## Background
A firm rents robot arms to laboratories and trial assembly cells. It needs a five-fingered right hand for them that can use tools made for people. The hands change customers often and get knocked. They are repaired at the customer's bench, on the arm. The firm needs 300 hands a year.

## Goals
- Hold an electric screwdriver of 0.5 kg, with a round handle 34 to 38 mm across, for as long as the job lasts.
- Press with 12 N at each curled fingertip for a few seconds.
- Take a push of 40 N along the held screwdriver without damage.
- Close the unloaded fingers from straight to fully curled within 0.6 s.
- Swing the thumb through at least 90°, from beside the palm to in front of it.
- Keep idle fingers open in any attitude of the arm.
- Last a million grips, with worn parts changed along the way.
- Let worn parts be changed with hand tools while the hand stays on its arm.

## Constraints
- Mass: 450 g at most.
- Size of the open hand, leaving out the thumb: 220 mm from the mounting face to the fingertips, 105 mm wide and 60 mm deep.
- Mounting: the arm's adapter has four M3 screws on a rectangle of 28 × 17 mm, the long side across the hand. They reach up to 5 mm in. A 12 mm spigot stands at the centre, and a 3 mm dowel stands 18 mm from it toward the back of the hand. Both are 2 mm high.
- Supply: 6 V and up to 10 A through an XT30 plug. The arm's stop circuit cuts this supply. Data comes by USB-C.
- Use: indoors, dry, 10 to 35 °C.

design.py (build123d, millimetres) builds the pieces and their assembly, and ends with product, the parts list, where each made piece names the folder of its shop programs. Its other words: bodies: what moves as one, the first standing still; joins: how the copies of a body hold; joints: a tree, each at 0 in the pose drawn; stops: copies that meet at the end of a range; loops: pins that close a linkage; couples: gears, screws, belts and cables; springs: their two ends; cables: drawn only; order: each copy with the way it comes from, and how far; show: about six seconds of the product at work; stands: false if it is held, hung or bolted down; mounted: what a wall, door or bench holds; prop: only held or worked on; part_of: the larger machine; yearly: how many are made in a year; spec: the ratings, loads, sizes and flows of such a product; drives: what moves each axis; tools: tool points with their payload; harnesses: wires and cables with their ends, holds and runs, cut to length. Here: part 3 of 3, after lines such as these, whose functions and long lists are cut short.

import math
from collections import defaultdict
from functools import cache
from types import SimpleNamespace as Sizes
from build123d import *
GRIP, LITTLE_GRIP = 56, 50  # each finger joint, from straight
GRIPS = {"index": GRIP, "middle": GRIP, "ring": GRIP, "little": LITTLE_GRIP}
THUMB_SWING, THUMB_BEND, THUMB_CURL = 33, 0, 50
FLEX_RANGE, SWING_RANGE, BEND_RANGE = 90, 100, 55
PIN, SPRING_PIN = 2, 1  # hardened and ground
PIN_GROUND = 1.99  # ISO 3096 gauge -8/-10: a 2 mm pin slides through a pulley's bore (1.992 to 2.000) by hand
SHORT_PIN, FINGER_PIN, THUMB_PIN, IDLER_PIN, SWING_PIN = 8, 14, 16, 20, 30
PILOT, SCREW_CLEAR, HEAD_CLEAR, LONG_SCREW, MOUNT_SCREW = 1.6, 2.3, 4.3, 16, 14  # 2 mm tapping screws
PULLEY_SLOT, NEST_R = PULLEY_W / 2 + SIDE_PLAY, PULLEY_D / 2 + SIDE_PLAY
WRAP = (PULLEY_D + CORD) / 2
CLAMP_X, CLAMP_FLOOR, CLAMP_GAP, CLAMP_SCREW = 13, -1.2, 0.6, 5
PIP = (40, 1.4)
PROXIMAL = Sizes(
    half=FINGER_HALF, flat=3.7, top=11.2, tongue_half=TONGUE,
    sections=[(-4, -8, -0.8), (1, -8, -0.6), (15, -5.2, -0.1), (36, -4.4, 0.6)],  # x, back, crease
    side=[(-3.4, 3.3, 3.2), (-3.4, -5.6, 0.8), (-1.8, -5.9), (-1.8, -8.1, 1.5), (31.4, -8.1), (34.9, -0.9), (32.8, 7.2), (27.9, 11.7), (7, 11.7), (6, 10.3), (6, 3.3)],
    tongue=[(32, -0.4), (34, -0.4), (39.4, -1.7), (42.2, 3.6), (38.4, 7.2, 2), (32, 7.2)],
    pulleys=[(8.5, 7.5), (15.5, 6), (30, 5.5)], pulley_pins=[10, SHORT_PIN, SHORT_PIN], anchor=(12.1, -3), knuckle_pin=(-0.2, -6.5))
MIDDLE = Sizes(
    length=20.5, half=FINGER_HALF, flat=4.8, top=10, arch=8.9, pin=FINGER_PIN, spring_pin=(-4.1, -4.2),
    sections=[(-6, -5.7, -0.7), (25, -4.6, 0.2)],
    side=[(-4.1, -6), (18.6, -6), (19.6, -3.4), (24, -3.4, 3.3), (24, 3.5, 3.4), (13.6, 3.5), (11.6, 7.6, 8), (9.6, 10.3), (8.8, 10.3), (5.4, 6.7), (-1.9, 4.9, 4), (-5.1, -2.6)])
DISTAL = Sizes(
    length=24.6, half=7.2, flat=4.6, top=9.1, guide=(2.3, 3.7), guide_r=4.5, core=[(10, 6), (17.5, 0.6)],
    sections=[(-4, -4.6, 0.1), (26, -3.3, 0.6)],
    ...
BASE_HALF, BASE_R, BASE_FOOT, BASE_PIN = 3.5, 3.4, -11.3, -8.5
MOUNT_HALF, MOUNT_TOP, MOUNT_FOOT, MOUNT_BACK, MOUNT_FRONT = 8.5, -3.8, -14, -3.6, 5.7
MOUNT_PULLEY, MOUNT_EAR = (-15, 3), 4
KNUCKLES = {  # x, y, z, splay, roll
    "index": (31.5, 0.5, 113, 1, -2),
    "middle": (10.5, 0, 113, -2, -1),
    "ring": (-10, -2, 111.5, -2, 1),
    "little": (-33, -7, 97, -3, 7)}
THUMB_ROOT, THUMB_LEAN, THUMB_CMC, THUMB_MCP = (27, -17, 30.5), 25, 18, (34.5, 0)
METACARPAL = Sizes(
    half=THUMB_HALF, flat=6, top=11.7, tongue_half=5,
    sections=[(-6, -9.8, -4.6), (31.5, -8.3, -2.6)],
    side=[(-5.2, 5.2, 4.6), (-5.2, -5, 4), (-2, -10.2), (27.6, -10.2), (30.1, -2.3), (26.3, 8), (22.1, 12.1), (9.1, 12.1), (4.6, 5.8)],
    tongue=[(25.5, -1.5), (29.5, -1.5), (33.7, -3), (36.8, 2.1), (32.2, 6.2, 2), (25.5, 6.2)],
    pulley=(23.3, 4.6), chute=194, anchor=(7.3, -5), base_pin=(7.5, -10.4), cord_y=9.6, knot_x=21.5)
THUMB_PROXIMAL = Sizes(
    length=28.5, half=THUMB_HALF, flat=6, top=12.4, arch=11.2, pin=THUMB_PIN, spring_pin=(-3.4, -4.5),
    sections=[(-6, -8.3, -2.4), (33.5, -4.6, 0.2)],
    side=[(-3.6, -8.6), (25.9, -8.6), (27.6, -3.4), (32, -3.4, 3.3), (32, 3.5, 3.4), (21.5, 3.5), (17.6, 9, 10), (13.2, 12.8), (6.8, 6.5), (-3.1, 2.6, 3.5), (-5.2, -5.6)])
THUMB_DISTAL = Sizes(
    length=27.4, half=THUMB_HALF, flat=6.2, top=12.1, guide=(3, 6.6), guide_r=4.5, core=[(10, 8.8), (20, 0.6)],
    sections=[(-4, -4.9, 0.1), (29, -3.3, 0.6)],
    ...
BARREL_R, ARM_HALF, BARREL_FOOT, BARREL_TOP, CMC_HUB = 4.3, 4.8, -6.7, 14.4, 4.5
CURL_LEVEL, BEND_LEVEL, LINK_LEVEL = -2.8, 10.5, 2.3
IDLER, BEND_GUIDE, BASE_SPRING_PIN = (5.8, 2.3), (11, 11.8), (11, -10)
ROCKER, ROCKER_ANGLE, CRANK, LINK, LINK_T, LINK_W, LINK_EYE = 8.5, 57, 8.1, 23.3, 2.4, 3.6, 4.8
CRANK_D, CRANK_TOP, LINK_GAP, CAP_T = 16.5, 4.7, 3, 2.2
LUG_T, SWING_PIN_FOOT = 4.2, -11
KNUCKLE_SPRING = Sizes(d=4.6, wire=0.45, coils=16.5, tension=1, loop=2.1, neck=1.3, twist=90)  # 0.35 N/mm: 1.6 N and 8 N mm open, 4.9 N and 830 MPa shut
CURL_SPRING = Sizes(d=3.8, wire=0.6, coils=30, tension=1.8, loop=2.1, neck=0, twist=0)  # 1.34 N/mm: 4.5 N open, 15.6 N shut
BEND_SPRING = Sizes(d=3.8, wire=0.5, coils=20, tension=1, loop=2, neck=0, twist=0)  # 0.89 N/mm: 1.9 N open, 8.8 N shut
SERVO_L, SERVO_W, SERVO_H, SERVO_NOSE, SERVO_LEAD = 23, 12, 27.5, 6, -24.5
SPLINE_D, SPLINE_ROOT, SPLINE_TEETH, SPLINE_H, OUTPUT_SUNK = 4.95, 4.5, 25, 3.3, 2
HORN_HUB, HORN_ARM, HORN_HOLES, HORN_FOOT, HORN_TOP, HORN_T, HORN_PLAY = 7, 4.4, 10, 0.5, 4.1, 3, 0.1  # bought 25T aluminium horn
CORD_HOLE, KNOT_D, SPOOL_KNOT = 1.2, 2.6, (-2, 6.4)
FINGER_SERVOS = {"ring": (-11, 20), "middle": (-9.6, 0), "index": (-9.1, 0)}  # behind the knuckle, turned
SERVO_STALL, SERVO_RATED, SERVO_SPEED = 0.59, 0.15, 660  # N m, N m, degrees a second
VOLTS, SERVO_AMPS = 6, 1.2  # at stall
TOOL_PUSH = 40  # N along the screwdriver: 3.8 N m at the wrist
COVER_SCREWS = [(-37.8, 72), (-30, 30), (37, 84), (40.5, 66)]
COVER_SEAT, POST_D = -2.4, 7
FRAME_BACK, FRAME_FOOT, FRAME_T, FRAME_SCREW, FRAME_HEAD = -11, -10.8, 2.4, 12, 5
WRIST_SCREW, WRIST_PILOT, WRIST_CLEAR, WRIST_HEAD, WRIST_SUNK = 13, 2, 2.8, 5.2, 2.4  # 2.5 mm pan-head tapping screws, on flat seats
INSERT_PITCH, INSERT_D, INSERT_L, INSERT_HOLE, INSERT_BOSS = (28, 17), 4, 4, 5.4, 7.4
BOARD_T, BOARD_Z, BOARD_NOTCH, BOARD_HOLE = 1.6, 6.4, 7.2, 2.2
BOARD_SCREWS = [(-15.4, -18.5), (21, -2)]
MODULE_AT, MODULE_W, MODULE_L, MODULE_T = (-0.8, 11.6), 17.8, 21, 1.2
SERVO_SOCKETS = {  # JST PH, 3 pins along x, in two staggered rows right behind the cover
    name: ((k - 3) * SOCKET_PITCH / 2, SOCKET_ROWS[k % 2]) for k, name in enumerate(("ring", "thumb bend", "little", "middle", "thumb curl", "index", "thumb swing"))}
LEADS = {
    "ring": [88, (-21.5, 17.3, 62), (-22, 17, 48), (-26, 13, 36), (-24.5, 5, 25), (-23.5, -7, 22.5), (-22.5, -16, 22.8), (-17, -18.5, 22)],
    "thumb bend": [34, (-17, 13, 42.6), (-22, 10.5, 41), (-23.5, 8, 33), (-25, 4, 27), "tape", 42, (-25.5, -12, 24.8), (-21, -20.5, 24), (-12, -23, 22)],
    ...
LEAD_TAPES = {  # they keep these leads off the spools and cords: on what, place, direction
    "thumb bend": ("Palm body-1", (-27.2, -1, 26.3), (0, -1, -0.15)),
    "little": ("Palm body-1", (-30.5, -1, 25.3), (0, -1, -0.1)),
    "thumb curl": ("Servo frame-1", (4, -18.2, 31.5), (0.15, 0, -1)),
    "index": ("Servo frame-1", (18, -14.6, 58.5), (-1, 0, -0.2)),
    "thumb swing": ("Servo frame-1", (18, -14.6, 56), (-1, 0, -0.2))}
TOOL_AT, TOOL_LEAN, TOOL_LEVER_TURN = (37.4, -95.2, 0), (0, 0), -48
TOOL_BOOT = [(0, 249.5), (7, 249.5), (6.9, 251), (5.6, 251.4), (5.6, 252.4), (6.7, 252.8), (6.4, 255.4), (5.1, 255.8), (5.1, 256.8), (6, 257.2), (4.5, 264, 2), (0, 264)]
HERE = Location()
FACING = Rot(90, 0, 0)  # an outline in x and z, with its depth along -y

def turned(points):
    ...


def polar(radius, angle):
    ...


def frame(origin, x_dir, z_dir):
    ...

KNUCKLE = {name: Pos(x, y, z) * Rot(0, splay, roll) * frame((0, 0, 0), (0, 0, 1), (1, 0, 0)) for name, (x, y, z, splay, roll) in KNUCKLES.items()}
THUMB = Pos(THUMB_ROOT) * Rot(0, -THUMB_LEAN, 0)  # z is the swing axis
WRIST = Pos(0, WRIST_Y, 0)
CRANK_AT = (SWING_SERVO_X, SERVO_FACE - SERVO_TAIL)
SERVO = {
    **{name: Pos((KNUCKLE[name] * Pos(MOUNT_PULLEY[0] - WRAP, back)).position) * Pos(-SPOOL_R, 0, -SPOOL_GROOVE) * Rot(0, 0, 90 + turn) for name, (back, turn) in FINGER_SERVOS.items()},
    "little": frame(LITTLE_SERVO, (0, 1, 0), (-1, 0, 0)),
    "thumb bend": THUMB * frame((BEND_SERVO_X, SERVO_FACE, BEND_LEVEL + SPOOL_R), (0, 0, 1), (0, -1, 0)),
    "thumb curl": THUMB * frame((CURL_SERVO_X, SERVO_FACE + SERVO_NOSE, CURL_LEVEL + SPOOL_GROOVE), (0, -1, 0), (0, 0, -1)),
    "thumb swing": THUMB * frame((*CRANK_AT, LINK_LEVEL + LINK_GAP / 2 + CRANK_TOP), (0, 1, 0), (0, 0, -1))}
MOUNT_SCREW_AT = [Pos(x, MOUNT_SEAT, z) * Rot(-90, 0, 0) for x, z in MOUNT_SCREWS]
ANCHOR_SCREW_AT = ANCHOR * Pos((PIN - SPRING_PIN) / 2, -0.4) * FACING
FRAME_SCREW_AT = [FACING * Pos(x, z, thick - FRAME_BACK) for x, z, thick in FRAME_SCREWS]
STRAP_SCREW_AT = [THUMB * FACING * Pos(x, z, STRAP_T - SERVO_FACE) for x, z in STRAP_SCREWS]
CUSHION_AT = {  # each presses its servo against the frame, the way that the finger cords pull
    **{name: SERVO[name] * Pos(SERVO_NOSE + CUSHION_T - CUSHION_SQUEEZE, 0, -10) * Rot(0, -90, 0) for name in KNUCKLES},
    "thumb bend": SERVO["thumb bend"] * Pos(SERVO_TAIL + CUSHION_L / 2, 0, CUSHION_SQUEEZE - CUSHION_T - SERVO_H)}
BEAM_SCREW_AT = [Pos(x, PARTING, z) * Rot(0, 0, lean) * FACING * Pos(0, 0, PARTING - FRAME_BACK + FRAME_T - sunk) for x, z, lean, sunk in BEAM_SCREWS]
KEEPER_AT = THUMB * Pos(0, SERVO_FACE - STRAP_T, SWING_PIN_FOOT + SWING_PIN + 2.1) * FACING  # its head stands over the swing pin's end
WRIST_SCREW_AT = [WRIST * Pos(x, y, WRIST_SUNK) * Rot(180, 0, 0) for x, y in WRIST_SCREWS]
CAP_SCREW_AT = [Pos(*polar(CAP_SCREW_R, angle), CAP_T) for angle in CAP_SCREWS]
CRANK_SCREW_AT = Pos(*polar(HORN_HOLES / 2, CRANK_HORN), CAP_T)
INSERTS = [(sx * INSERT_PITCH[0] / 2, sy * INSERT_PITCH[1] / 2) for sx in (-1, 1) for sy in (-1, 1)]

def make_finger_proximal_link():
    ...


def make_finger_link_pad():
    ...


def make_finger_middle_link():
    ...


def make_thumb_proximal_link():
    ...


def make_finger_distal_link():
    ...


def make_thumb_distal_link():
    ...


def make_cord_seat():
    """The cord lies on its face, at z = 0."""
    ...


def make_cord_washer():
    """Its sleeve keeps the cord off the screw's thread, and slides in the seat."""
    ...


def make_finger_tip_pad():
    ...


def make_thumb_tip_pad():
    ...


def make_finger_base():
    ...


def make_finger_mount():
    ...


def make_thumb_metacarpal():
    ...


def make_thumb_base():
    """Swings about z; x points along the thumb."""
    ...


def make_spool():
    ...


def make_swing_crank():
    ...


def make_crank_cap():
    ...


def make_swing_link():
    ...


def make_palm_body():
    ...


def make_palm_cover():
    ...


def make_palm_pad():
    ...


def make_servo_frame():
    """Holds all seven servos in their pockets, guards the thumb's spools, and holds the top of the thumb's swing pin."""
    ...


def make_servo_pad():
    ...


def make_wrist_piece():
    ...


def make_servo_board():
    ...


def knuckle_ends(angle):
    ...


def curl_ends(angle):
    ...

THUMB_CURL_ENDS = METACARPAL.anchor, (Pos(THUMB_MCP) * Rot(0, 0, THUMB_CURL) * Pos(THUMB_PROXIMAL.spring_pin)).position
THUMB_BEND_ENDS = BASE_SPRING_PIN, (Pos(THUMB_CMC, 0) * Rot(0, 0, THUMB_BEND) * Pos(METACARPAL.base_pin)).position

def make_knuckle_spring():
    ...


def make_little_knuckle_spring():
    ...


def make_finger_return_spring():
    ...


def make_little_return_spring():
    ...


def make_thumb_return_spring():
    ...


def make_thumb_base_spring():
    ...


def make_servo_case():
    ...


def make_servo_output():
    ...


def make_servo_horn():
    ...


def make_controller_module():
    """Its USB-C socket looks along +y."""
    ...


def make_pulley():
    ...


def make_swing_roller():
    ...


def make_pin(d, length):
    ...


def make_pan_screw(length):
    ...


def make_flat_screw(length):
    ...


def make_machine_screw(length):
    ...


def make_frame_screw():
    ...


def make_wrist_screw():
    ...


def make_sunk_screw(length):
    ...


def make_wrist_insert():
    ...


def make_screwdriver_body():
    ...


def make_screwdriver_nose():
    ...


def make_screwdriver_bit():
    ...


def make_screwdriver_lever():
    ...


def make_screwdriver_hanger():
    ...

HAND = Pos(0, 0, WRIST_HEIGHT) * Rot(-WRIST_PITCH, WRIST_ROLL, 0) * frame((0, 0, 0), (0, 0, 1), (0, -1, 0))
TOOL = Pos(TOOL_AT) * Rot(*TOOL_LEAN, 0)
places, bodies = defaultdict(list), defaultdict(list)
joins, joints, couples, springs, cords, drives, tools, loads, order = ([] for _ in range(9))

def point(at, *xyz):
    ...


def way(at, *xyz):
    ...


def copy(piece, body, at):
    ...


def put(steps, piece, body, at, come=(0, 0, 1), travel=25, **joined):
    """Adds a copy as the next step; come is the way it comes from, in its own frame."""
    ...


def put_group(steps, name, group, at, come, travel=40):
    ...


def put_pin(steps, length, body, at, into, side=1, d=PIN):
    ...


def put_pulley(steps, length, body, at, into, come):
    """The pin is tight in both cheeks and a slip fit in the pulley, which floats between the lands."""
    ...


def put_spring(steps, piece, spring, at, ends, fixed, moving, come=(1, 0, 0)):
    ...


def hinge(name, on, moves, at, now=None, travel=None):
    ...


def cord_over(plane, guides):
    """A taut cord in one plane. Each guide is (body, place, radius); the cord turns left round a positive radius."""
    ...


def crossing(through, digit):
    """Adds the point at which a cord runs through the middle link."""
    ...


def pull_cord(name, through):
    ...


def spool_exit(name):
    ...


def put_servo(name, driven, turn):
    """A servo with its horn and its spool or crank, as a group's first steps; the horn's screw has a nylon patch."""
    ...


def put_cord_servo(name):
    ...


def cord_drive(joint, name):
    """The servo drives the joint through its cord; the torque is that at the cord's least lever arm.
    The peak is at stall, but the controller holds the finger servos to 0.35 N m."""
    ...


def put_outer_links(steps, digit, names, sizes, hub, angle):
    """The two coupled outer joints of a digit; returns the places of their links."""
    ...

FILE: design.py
def servo_lead(name, ref):
    """A servo's own three-wire lead, led through the palm once the servo is in, or over the frame once that is on, and plugged into the board."""
    at = SERVO[name]
    cores = ("GND", "black", SERVO_AMPS), ("V" + ref, "red", SERVO_AMPS), ("BUS", "white", 0.01)
    over_frame = SERVO_SOCKETS[name][0] > 0
    return {
        "name": name + " lead", "after": "Servo frame-1" if over_frame else f"@{name} servo",
        "ends": {"servo": {"on": servo[name].case, "by": "lead", "at": point(at, SERVO_NOSE, 0, SERVO_LEAD), "out": way(at, 1, 0, 0), "row": way(at, 0, 1, 0), "pitch": 1},
                 "plug": {"board": "Servo board-1", "ref": ref, "keyed": "one bus: any plug works in any socket", "after": "Servo frame-1"}},
        "holds": {"tape": {"by": "tape", "on": on, "at": point(HERE, *place), "along": way(HERE, *along)} for lead, (on, place, along) in LEAD_TAPES.items() if lead == name},
        "runs": [{"via": ["servo", *[point(HERE, *p) if isinstance(p, tuple) else p for p in LEADS[name]], "plug"], "cover": "twisted"}],
        "wires": [[net, f"servo.{pin}", f"plug.{pin}", f"AWG28 silicone {colour}", amps] for pin, (net, colour, amps) in enumerate(cores, 1)]}


servo = {}
body = put(order, "Palm body", "palm", HERE)
for at in CUSHION_AT.values():
    put(order, "Servo pad", "palm", at, travel=50, glue=body)

# Swing servo with crank and link
rocker_pin = Vector(polar(ROCKER, ROCKER_ANGLE - THUMB_SWING))
reach = rocker_pin - Vector(CRANK_AT)

crank_angle = math.degrees(math.atan2(reach.Y, reach.X) + math.acos((reach.length**2 + CRANK**2 - LINK**2) / (2 * reach.length * CRANK)))
crank_pin = Vector(CRANK_AT) + Vector(polar(CRANK, crank_angle))
link_at = THUMB * Pos(0, 0, LINK_LEVEL) * frame(crank_pin, rocker_pin - crank_pin, (0, 0, 1))
group = put_servo("thumb swing", "Swing crank", 90 - crank_angle)
cap_at = servo["thumb swing"].at * Pos(0, 0, CRANK_TOP + LINK_GAP)
crank_dowel = put_pin(group, SHORT_PIN, "thumb swing crank", cap_at * Pos(CRANK, 0, -2), servo["thumb swing"].driven)
put(group, "Swing link", "swing link", link_at, (0, 0, -1))
put(group, "Crank cap", "thumb swing crank", cap_at, press=crank_dowel)
put(group, "Crank screw", "thumb swing crank", cap_at * CRANK_SCREW_AT)
for at in CAP_SCREW_AT:
    put(group, "Short flat screw", "thumb swing crank", cap_at * at)
put_group(order, "thumb swing servo", group, HERE, (0, -1, 0), 50)
hinge("swing link", "thumb swing crank", "swing link", link_at)

# The curl servo, whose spool lies behind the board's sockets
put_cord_servo("thumb curl")

# Wrist with the board
group = []
wrist = put(group, "Wrist piece", "palm", HERE)
for centre in INSERTS:
    put(group, "Wrist insert", "palm", WRIST * Pos(centre) * Rot(180, 0, 0), press=wrist)  # melted in with a hot tip
board = put(group, "Servo board", "palm", WRIST * Pos(0, 0, BOARD_Z))
put(group, "Controller module", "palm", WRIST * Pos(*MODULE_AT, BOARD_Z + BOARD_T), solder=board)
for centre in BOARD_SCREWS:
    put(group, "Pan screw", "palm", WRIST * Pos(*centre, BOARD_Z + BOARD_T))
put_group(order, "wrist", group, HERE, (0, 0, -1))
for at in WRIST_SCREW_AT:
    put(order, "Wrist screw", "palm", at)

# The other five cord servos
for name in (*FINGER_SERVOS, "little", "thumb bend"):
    put_cord_servo(name)

# Thumb base, under the servo frame
swung = THUMB * Rot(0, 0, -THUMB_SWING)
cmc = swung * FACING * Pos(THUMB_CMC, 0) * Rot(0, 0, THUMB_BEND)
group = []
thumb_base = put(group, "Thumb base", "thumb base", swung)
for level in (CURL_LEVEL, BEND_LEVEL):
    put(group, "Pulley bearing", "thumb base", swung * Pos(*IDLER, level), (0, 1, 0))
put_pin(group, IDLER_PIN, "thumb base", swung * Pos(*IDLER, (BARREL_FOOT + BARREL_TOP) / 2), thumb_base)
put_pin(group, SHORT_PIN, "thumb base", swung * FACING * Pos(BEND_GUIDE), thumb_base)
put_group(order, "thumb base", group, THUMB, (0.3, -1, 0))
put_pin(order, SHORT_PIN, "thumb base", THUMB * Pos(rocker_pin) * Pos(0, 0, CURL_LEVEL + PULLEY_SLOT + SHORT_PIN / 2), thumb_base)
put(order, "Servo frame", "palm", HERE, (0, -1, 0))
for at in FRAME_SCREW_AT + STRAP_SCREW_AT:
    put(order, "Frame screw", "palm", at)
for at in BEAM_SCREW_AT:
    put(order, "Long flat screw", "palm", at)
for level in (CURL_LEVEL, BEND_LEVEL):
    put(order, "Swing roller", "palm", THUMB * Pos(0, 0, level), (-0.8, -1, 0))
put(order, f"Pin {PIN}x{SWING_PIN}", "palm", THUMB * Pos(0, 0, SWING_PIN_FOOT), travel=SWING_PIN + 6)
put(order, "Keeper screw", "palm", KEEPER_AT)
hinge("thumb swing", "palm", "thumb base", THUMB * Rot(180, 0, 0), THUMB_SWING, SWING_RANGE)
hinge("thumb CMC", "thumb base", "thumb first link", cmc, THUMB_BEND, BEND_RANGE)
drives.append({"joint": "thumb swing", "by": [servo["thumb swing"].case, servo["thumb swing"].output], "rated": SERVO_RATED, "peak": SERVO_STALL, "speed": round(SERVO_SPEED * CRANK / ROCKER)})

# Fingers, each pinned from the side that is still free
finger, link_pads = {}, []
for name, side in (("little", -1), ("ring", 1), ("middle", 1), ("index", 1)):
    knuckle, digit, group = KNUCKLE[name], name + " finger", []
    mount = put(group, "Finger mount", "palm", knuckle)
    put_pulley(group, SHORT_PIN, "palm", knuckle * Pos(MOUNT_PULLEY), mount, (0, 1, 0))
    base = put(group, "Finger base", "palm", knuckle, (0, -1, 0))
    joins.append([put_pin(group, SHORT_PIN, "palm", knuckle * Pos(BASE_PIN, MOUNT_FRONT - 4) * FACING, mount, -1), base, "press"])
    put_group(order, name + " mount", group, knuckle, (1, 0, 0), 25)
    for at in MOUNT_SCREW_AT:
        put(order, "Mount screw", "palm", knuckle * at)
    group = []
    grip, knuckle_spring, return_spring = (LITTLE_GRIP, "Little knuckle spring", "Little return spring") if name == "little" else (GRIP, "Knuckle spring", "Finger return spring")
    first, first_body = knuckle * Rot(0, 0, grip), digit + " first link"
    link = put(group, "Finger proximal link", first_body, first)
    for centre, length in zip(PROXIMAL.pulleys, PROXIMAL.pulley_pins):
        put_pulley(group, length, first_body, first * Pos(centre), link, (0, 1, 0))
    link_pads.append((first_body, first, link))
    finger[name] = outer = put_outer_links(group, digit, ("Finger middle link", "Finger distal link", "Finger tip pad"), (PROXIMAL, MIDDLE, DISTAL), first * Pos(PIP), grip)
    put_spring(group, return_spring, CURL_SPRING, first, curl_ends(grip), first_body, digit + " middle link")
    put_pin(group, SHORT_PIN, first_body, first * Pos(PROXIMAL.anchor), link, d=SPRING_PIN)
    put_pin(group, SHORT_PIN, digit + " middle link", outer.mid * Pos(MIDDLE.spring_pin), outer.mid_link, d=SPRING_PIN)
    put_group(order, digit, group, knuckle, (1, 0.3, 0))
    put_pin(order, FINGER_PIN, first_body, first, link, side)
    put_spring(order, knuckle_spring, KNUCKLE_SPRING, knuckle, knuckle_ends(grip), "palm", first_body)
    put(order, "Pan screw", "palm", knuckle * ANCHOR_SCREW_AT)
    put_pin(order, SHORT_PIN, first_body, first * Pos(PROXIMAL.knuckle_pin), link, side, SPRING_PIN)
    hinge(digit + " MCP", "palm", first_body, first, grip, FLEX_RANGE)
    joints.insert(-2, joints.pop())
    # One cord bends all three joints: the knuckle leads, and once it is stopped the outer two curl against their stiffer spring
    cord_drive(digit + " MCP", name)
    pulleys = [(first_body, first * Pos(centre), hand * WRAP) for centre, hand in zip(PROXIMAL.pulleys, (-1, 1, 1))]
    pull_cord(name, crossing(cord_over(knuckle, [spool_exit(name), ("palm", knuckle * Pos(MOUNT_PULLEY), -WRAP), *pulleys, *outer.guides]), digit))

# Thumb links
group = []
put(order, "Pulley bearing", "thumb first link", cmc, (1, 0, 0))
metacarpal = put(group, "Thumb metacarpal", "thumb first link", cmc)
put_pulley(group, THUMB_PIN, "thumb first link", cmc * Pos(METACARPAL.pulley), metacarpal, (*polar(1, METACARPAL.chute), 0))
put_spring(group, "Thumb return spring", CURL_SPRING, cmc, THUMB_CURL_ENDS, "thumb first link", "thumb middle link", (0, 0, 1))
put_pin(group, SHORT_PIN, "thumb first link", cmc * Pos(METACARPAL.anchor), metacarpal, d=SPRING_PIN)
thumb = put_outer_links(group, "thumb", ("Thumb proximal link", "Thumb distal link", "Thumb tip pad"), (METACARPAL, THUMB_PROXIMAL, THUMB_DISTAL), cmc * Pos(THUMB_MCP), THUMB_CURL)
put_pin(group, SHORT_PIN, "thumb middle link", thumb.mid * Pos(THUMB_PROXIMAL.spring_pin), thumb.mid_link, d=SPRING_PIN)
put_group(order, "thumb", group, cmc, (1, 0, 0))
put_pin(order, THUMB_PIN, "thumb first link", cmc, metacarpal)
put_spring(order, "Thumb base spring", BEND_SPRING, swung * FACING, THUMB_BEND_ENDS, "thumb base", "thumb first link")
put_pin(order, SHORT_PIN, "thumb base", swung * FACING * Pos(BASE_SPRING_PIN), thumb_base, d=SPRING_PIN)
put_pin(order, SHORT_PIN, "thumb first link", cmc * Pos(METACARPAL.base_pin), metacarpal, d=SPRING_PIN)
# The way of both thumb cords also changes with the swing, and the curl cord's with the CMC; the controller makes up for it
cord_drive("thumb CMC", "thumb bend")
cord_drive("thumb MCP", "thumb curl")
for name, level, onward in (
        ("thumb bend", BEND_LEVEL, [("thumb first link", cmc * Pos(7, METACARPAL.cord_y), 0), ("thumb first link", cmc * Pos(METACARPAL.knot_x + KNOT_D / 2, METACARPAL.cord_y), 0)]),
        ("thumb curl", CURL_LEVEL, [("thumb base", cmc, WRAP), ("thumb first link", cmc * Pos(METACARPAL.pulley), WRAP), *thumb.guides])):
    out = ("thumb base", swung * Pos(BEND_GUIDE[0], -0.2, level), 0)
    through = cord_over(THUMB, [spool_exit(name), ("palm", THUMB * Pos(0, 0, level), -WRAP), ("thumb base", swung * Pos(*IDLER, level), WRAP), out]) + cord_over(cmc, [out, *onward])[1:]
    pull_cord(name, crossing(through, "thumb") if name == "thumb curl" else through)

# Each pull cord is now threaded through its spool and digit and knotted at its far end, taut with the digit open; homing
# takes up the rest. The link pads then shut the pulleys' pockets; a new cord is drawn in by the old one.
for first_body, first, link in link_pads:
    pad = copy("Finger link pad", first_body, first)
    order.append({"put": [pad], "path": [list(Vector(way(first, 0, 1, 0)) * 12), list(Plane(TOOL).z_dir * 110)]})
    joins.append([pad, link, "glue"])

# Cover
group = []
cover = put(group, "Palm cover", "palm", HERE)
put(group, "Palm pad", "palm", HERE, (0, -1, 0), glue=cover)
order += [{"group": "cover", "steps": group}, {"put": ["@cover"], "path": [list(Vector(way(HERE, *come)) * far) for come, far in (((0, -1, 0), 22), ((-0.4, -0.7, -0.6), 90))]}]
for x, z in COVER_SCREWS:
    put(order, "Long pan screw", "palm", Pos(x, COVER_SEAT, z) * Rot(-90, 0, 0), travel=40)

TOOL_PARTS = {"body": ("ABS", "#1233c8 plastic"), "nose": ("ABS", "black plastic"), "bit": ("steel", "steel"),
              "boot": ("rubber", "black rubber"), "lever": ("ABS", "#20242c plastic"), "hanger": ("steel", "steel")}
bodies["screwdriver"] = [f"Screwdriver {part}-1" for part in TOOL_PARTS]
order.append({"put": bodies["screwdriver"], "from": list(Plane(TOOL).z_dir), "travel": 260})
loads.append({"on": body, "at": point(KNUCKLE["middle"], MOUNT_FOOT, MOUNT_BACK, 0), "way": list(Plane(TOOL).z_dir), "newtons": TOOL_PUSH})
joints.append({"name": "screwdriver", "type": "slide", "on": "palm", "moves": "screwdriver", "at": list(TOOL_AT), "axis": list(Plane(TOOL).z_dir), "range": [0, 260], "loose": True})

if __name__ == "__main__":
    assembly = Compound(children=[
        HAND * make_palm_body(),  # Palm body-1
        HAND * make_palm_cover(),  # Palm cover-1
        HAND * make_palm_pad(),  # Palm pad-1
        HAND * make_servo_frame(),  # Servo frame-1
        HAND * make_wrist_piece(),  # Wrist piece-1
        *[at * make_servo_board() for at in places["Servo board"]],  # Servo board
        *[at * make_controller_module() for at in places["Controller module"]],  # Controller module
        *[at * make_finger_mount() for at in places["Finger mount"]],  # Finger mount
        *[at * make_finger_base() for at in places["Finger base"]],  # Finger base
        *[at * make_finger_proximal_link() for at in places["Finger proximal link"]],  # Finger proximal link
        *[at * make_finger_middle_link() for at in places["Finger middle link"]],  # Finger middle link
        *[at * make_finger_distal_link() for at in places["Finger distal link"]],  # Finger distal link
        *[at * make_finger_link_pad() for at in places["Finger link pad"]],  # Finger link pad
        *[at * make_finger_tip_pad() for at in places["Finger tip pad"]],  # Finger tip pad
        *[at * make_thumb_base() for at in places["Thumb base"]],  # Thumb base
        *[at * make_thumb_metacarpal() for at in places["Thumb metacarpal"]],  # Thumb metacarpal
        *[at * make_thumb_proximal_link() for at in places["Thumb proximal link"]],  # Thumb proximal link
        *[at * make_thumb_distal_link() for at in places["Thumb distal link"]],  # Thumb distal link
        *[at * make_thumb_tip_pad() for at in places["Thumb tip pad"]],  # Thumb tip pad
        *[at * make_spool() for at in places["Spool"]],  # Spool
        *[at * make_swing_crank() for at in places["Swing crank"]],  # Swing crank
        *[at * make_crank_cap() for at in places["Crank cap"]],  # Crank cap
        *[at * make_swing_link() for at in places["Swing link"]],  # Swing link
        *[at * make_knuckle_spring() for at in places["Knuckle spring"]],  # Knuckle spring
        *[at * make_finger_return_spring() for at in places["Finger return spring"]],  # Finger return spring
        *[at * make_little_knuckle_spring() for at in places["Little knuckle spring"]],  # Little knuckle spring
        *[at * make_little_return_spring() for at in places["Little return spring"]],  # Little return spring
        *[at * make_thumb_return_spring() for at in places["Thumb return spring"]],  # Thumb return spring
        *[at * make_thumb_base_spring() for at in places["Thumb base spring"]],  # Thumb base spring
        *[at * make_servo_case() for at in places["Servo case"]],  # Servo case
        *[at * make_servo_output() for at in places["Servo output"]],  # Servo output
        *[at * make_servo_horn() for at in places["Servo horn"]],  # Servo horn
        *[at * make_pulley() for at in places["Pulley bearing"]],  # Pulley bearing
        *[at * make_swing_roller() for at in places["Swing roller"]],  # Swing roller
        *[at * make_pin(SPRING_PIN, 8) for at in places["Pin 1x8"]],  # Pin 1x8
        *[at * make_pin(PIN_GROUND, 8) for at in places["Pin 2x8"]],  # Pin 2x8
        *[at * make_pin(PIN_GROUND, 10) for at in places["Pin 2x10"]],  # Pin 2x10
        *[at * make_pin(PIN_GROUND, 14) for at in places["Pin 2x14"]],  # Pin 2x14
        *[at * make_pin(PIN_GROUND, 16) for at in places["Pin 2x16"]],  # Pin 2x16
        *[at * make_pin(PIN_GROUND, 20) for at in places["Pin 2x20"]],  # Pin 2x20
        *[at * make_pin(PIN_GROUND, 30) for at in places["Pin 2x30"]],  # Pin 2x30
        *[at * make_machine_screw(4) for at in places["Horn screw"]],  # Horn screw
        *[at * make_sunk_screw(5) for at in places["Spool screw"]],  # Spool screw
        *[at * make_sunk_screw(8) for at in places["Crank screw"]],  # Crank screw
        *[at * make_pan_screw(4) for at in places["Keeper screw"]],  # Keeper screw
        *[at * make_machine_screw(CLAMP_SCREW) for at in places["Cord screw"]],  # Cord screw
        *[at * make_cord_washer() for at in places["Cord washer"]],  # Cord washer
        *[at * make_cord_seat() for at in places["Cord seat"]],  # Cord seat
        *[at * make_servo_pad() for at in places["Servo pad"]],  # Servo pad
        *[at * make_frame_screw() for at in places["Frame screw"]],  # Frame screw
        *[at * make_wrist_screw() for at in places["Wrist screw"]],  # Wrist screw
        *[at * make_pan_screw(MOUNT_SCREW) for at in places["Mount screw"]],  # Mount screw
        *[at * make_pan_screw(6) for at in places["Pan screw"]],  # Pan screw
        *[at * make_pan_screw(8) for at in places["Long pan screw"]],  # Long pan screw
        *[at * make_flat_screw(8) for at in places["Short flat screw"]],  # Short flat screw
        *[at * make_flat_screw(LONG_SCREW) for at in places["Long flat screw"]],  # Long flat screw
        *[at * make_wrist_insert() for at in places["Wrist insert"]],  # Wrist insert
        TOOL * make_screwdriver_body(),  # Screwdriver body-1
        TOOL * make_screwdriver_nose(),  # Screwdriver nose-1
        TOOL * make_screwdriver_bit(),  # Screwdriver bit-1
        TOOL * turned(TOOL_BOOT),  # Screwdriver boot-1
        TOOL * make_screwdriver_lever(),  # Screwdriver lever-1
        TOOL * make_screwdriver_hanger(),  # Screwdriver hanger-1
    ])


def made(names, material, finish):
    return {name: {"folder": name.lower().replace(" ", "_"), "material": material, "finish": finish} for name in names}


SERVO_NAME = "serial bus servo HLS3606M, 6 V, 0.59 N m at stall, coreless motor, 205:1 metal gearbox, 12-bit magnetic encoder"
product = {
    "name": "Tendon-driven dexterous robot hand",
    "yearly": 300,
    "pieces": {
        **made(["Palm body", "Servo frame", "Spool", "Swing crank", "Crank cap"], "PETG", "white plastic"),  # they are loaded where they touch warm servos
        **made(["Palm cover", "Wrist piece", "Finger mount", "Finger base", "Finger proximal link", "Finger middle link", "Finger distal link",
                "Thumb base", "Thumb metacarpal", "Thumb proximal link", "Thumb distal link", "Swing link"], "PLA", "white plastic"),
        **made(["Palm pad", "Finger link pad"], "silicone", "black rubber"),
        **made(["Finger tip pad", "Thumb tip pad"], "silicone", "#70767a rubber"),
        **made(["Knuckle spring", "Finger return spring", "Little knuckle spring", "Little return spring", "Thumb return spring", "Thumb base spring"], "spring steel", "steel"),
        **made(["Cord seat"], "brass C360", "brass"),
        **made(["Cord washer"], "stainless steel 303", "steel"),
        **made(["Servo pad"], "foam", "black rubber"),
        **made(["Servo board"], "FR4", "green plastic"),
        "Controller module": {"bought": "XIAO ESP32-S3 controller module with USB-C, 5 V", "material": "FR4", "finish": "steel", "grams": 2.5},
        "Servo case": {"bought": SERVO_NAME, "material": "aluminium", "finish": "black paint", "grams": 20},
        "Servo output": {"bought": SERVO_NAME, "material": "steel", "finish": "steel", "grams": 0.6,
                         "threads": [{"male": False, "d": 2, "pitch": 0.4, "from": [0, 0, SPLINE_H], "to": [0, 0, SPLINE_H - 4.5]}]},
        "Servo horn": {"bought": "aluminium servo horn, two arms, 25T 4.95 mm spline, two M2 holes 10 apart", "material": "aluminium", "finish": "aluminium", "grams": 0.4,
                       "threads": [{"male": False, "d": 2, "pitch": 0.4, "from": [side * HORN_HOLES / 2, 0, HORN_TOP], "to": [side * HORN_HOLES / 2, 0, HORN_TOP - HORN_T]} for side in (-1, 1)]},
        "Pulley bearing": {"bought": "miniature ball bearing MR52ZZ 2 x 5 x 2.5", "material": "bearing steel 100Cr6", "finish": "steel", "grams": 0.2},
        "Swing roller": {"bought": "sintered bronze bush 2 x 5 x 2.5, soaked in oil", "material": "sintered bronze", "finish": "bronze"},
        **{name: {"bought": f"hardened ground pin {name.split()[1].replace('x', ' x ')}, steel, ISO 3096 gauge -8/-10", "material": "bearing steel 100Cr6", "finish": "steel"} for name in places if name.startswith(f"Pin {PIN}")},
        f"Pin {SPRING_PIN}x{SHORT_PIN}": {"bought": f"hardened dowel pin {SPRING_PIN} m6 x {SHORT_PIN}, steel, ISO 8734", "material": "bearing steel 100Cr6", "finish": "steel"},
        "Horn screw": {"bought": "ISO7045 M2x4"},
        "Spool screw": {"bought": "ISO10642 M2x5"},
        "Crank screw": {"bought": "ISO10642 M2x8"},
        "Keeper screw": {"bought": "TAPPING 2x4"},
        "Cord screw": {"bought": f"ISO7045 M2x{CLAMP_SCREW}"},
        "Mount screw": {"bought": f"TAPPING 2x{MOUNT_SCREW}"},
        "Wrist screw": {"bought": f"TAPPING 2.5x{WRIST_SCREW}"},
        "Frame screw": {"bought": f"thread-forming screw for plastics 2 x {FRAME_SCREW}, flange head {FRAME_HEAD}", "material": "steel", "finish": "zinc steel",
                        "threads": [{"male": True, "d": 2, "pitch": -0.9, "from": [0, 0, 0], "to": [0, 0, -FRAME_SCREW]}]},
        "Pan screw": {"bought": "TAPPING 2x6"},
        "Long pan screw": {"bought": "TAPPING 2x8"},
        # The flat screws are countersunk thread-forming screws for plastics
        "Short flat screw": {"bought": "WOOD 2x8"},
        "Long flat screw": {"bought": f"WOOD 2x{LONG_SCREW}"},
        "Wrist insert": {"bought": f"INSERT M3x{INSERT_L}"},
        **{f"Screwdriver {part}": {"bought": "electric screwdriver", "material": material, "finish": finish, "prop": True} for part, (material, finish) in TOOL_PARTS.items()}},
    "bodies": bodies,
    "joins": joins,
    "joints": joints,
    "stops": [{"joint": "thumb swing", "at": end - THUMB_SWING, "between": [thumb_base, body]} for end in (0, SWING_RANGE)],
    "loops": [{"between": ["swing link", "thumb base"], "at": point(link_at, LINK, 0, 0), "axis": way(THUMB, 0, 0, 1)}],
    "couples": couples,
    "drives": drives,
    "tools": tools,
    "springs": springs,
    # 6 V, 8.4 A with all servos stalled: from the arm's supply through J1 (XT30) and a 10 A fuse,
    # then through a 2 A fuse for each lead to J2 to J8.
    # 5 V, 0.15 A: from the board's regulator or from USB-C, for the controller. 3.3 V, 10 mA: for the bus buffers.
    # Each servo holds its motor, driver, current limit and encoder, and takes 1.2 A at most by its own three-wire lead:
    # J2 ring, J3 thumb bend, J4 little, J5 middle, J6 thumb curl, J7 index, J8 thumb swing.
    # There is no brake, fan or other sensor. The arm's stop button cuts the 6 V supply.
    "cables": cords,
    "harnesses": [servo_lead(name, f"J{k}") for k, name in enumerate(SERVO_SOCKETS, 2)],
    "order": order,
    "show": [
        {"move": {**{f"{name} finger PIP": -grip for name, grip in GRIPS.items()}, "thumb MCP": -THUMB_CURL}, "seconds": 0.7},
        {"move": {**{f"{name} finger MCP": -grip for name, grip in GRIPS.items()}, "thumb swing": -THUMB_SWING}, "seconds": 0.6},
        {"move": {"thumb swing": SWING_RANGE - THUMB_SWING}, "seconds": 0.9},
        {"move": {"thumb CMC": 25}, "seconds": 0.5},
        {"move": {"thumb swing": 0, "thumb CMC": 0}, "seconds": 0.7},
        {"move": {f"{name} finger MCP": 0 for name in KNUCKLES}, "seconds": 0.6},
        *[{"move": {f"{name} finger PIP": 0}, "seconds": 0.35} for name in reversed(KNUCKLES)],
        {"move": {"thumb MCP": 4}, "seconds": 0.7},
        {"move": {"thumb MCP": 0}, "seconds": 0.4}],
    "stands": False,
    "mounted": [wrist],
    "part_of": "robot arm",
    "spec": {"grams": 374, "volts": VOLTS, "loads": loads},
}
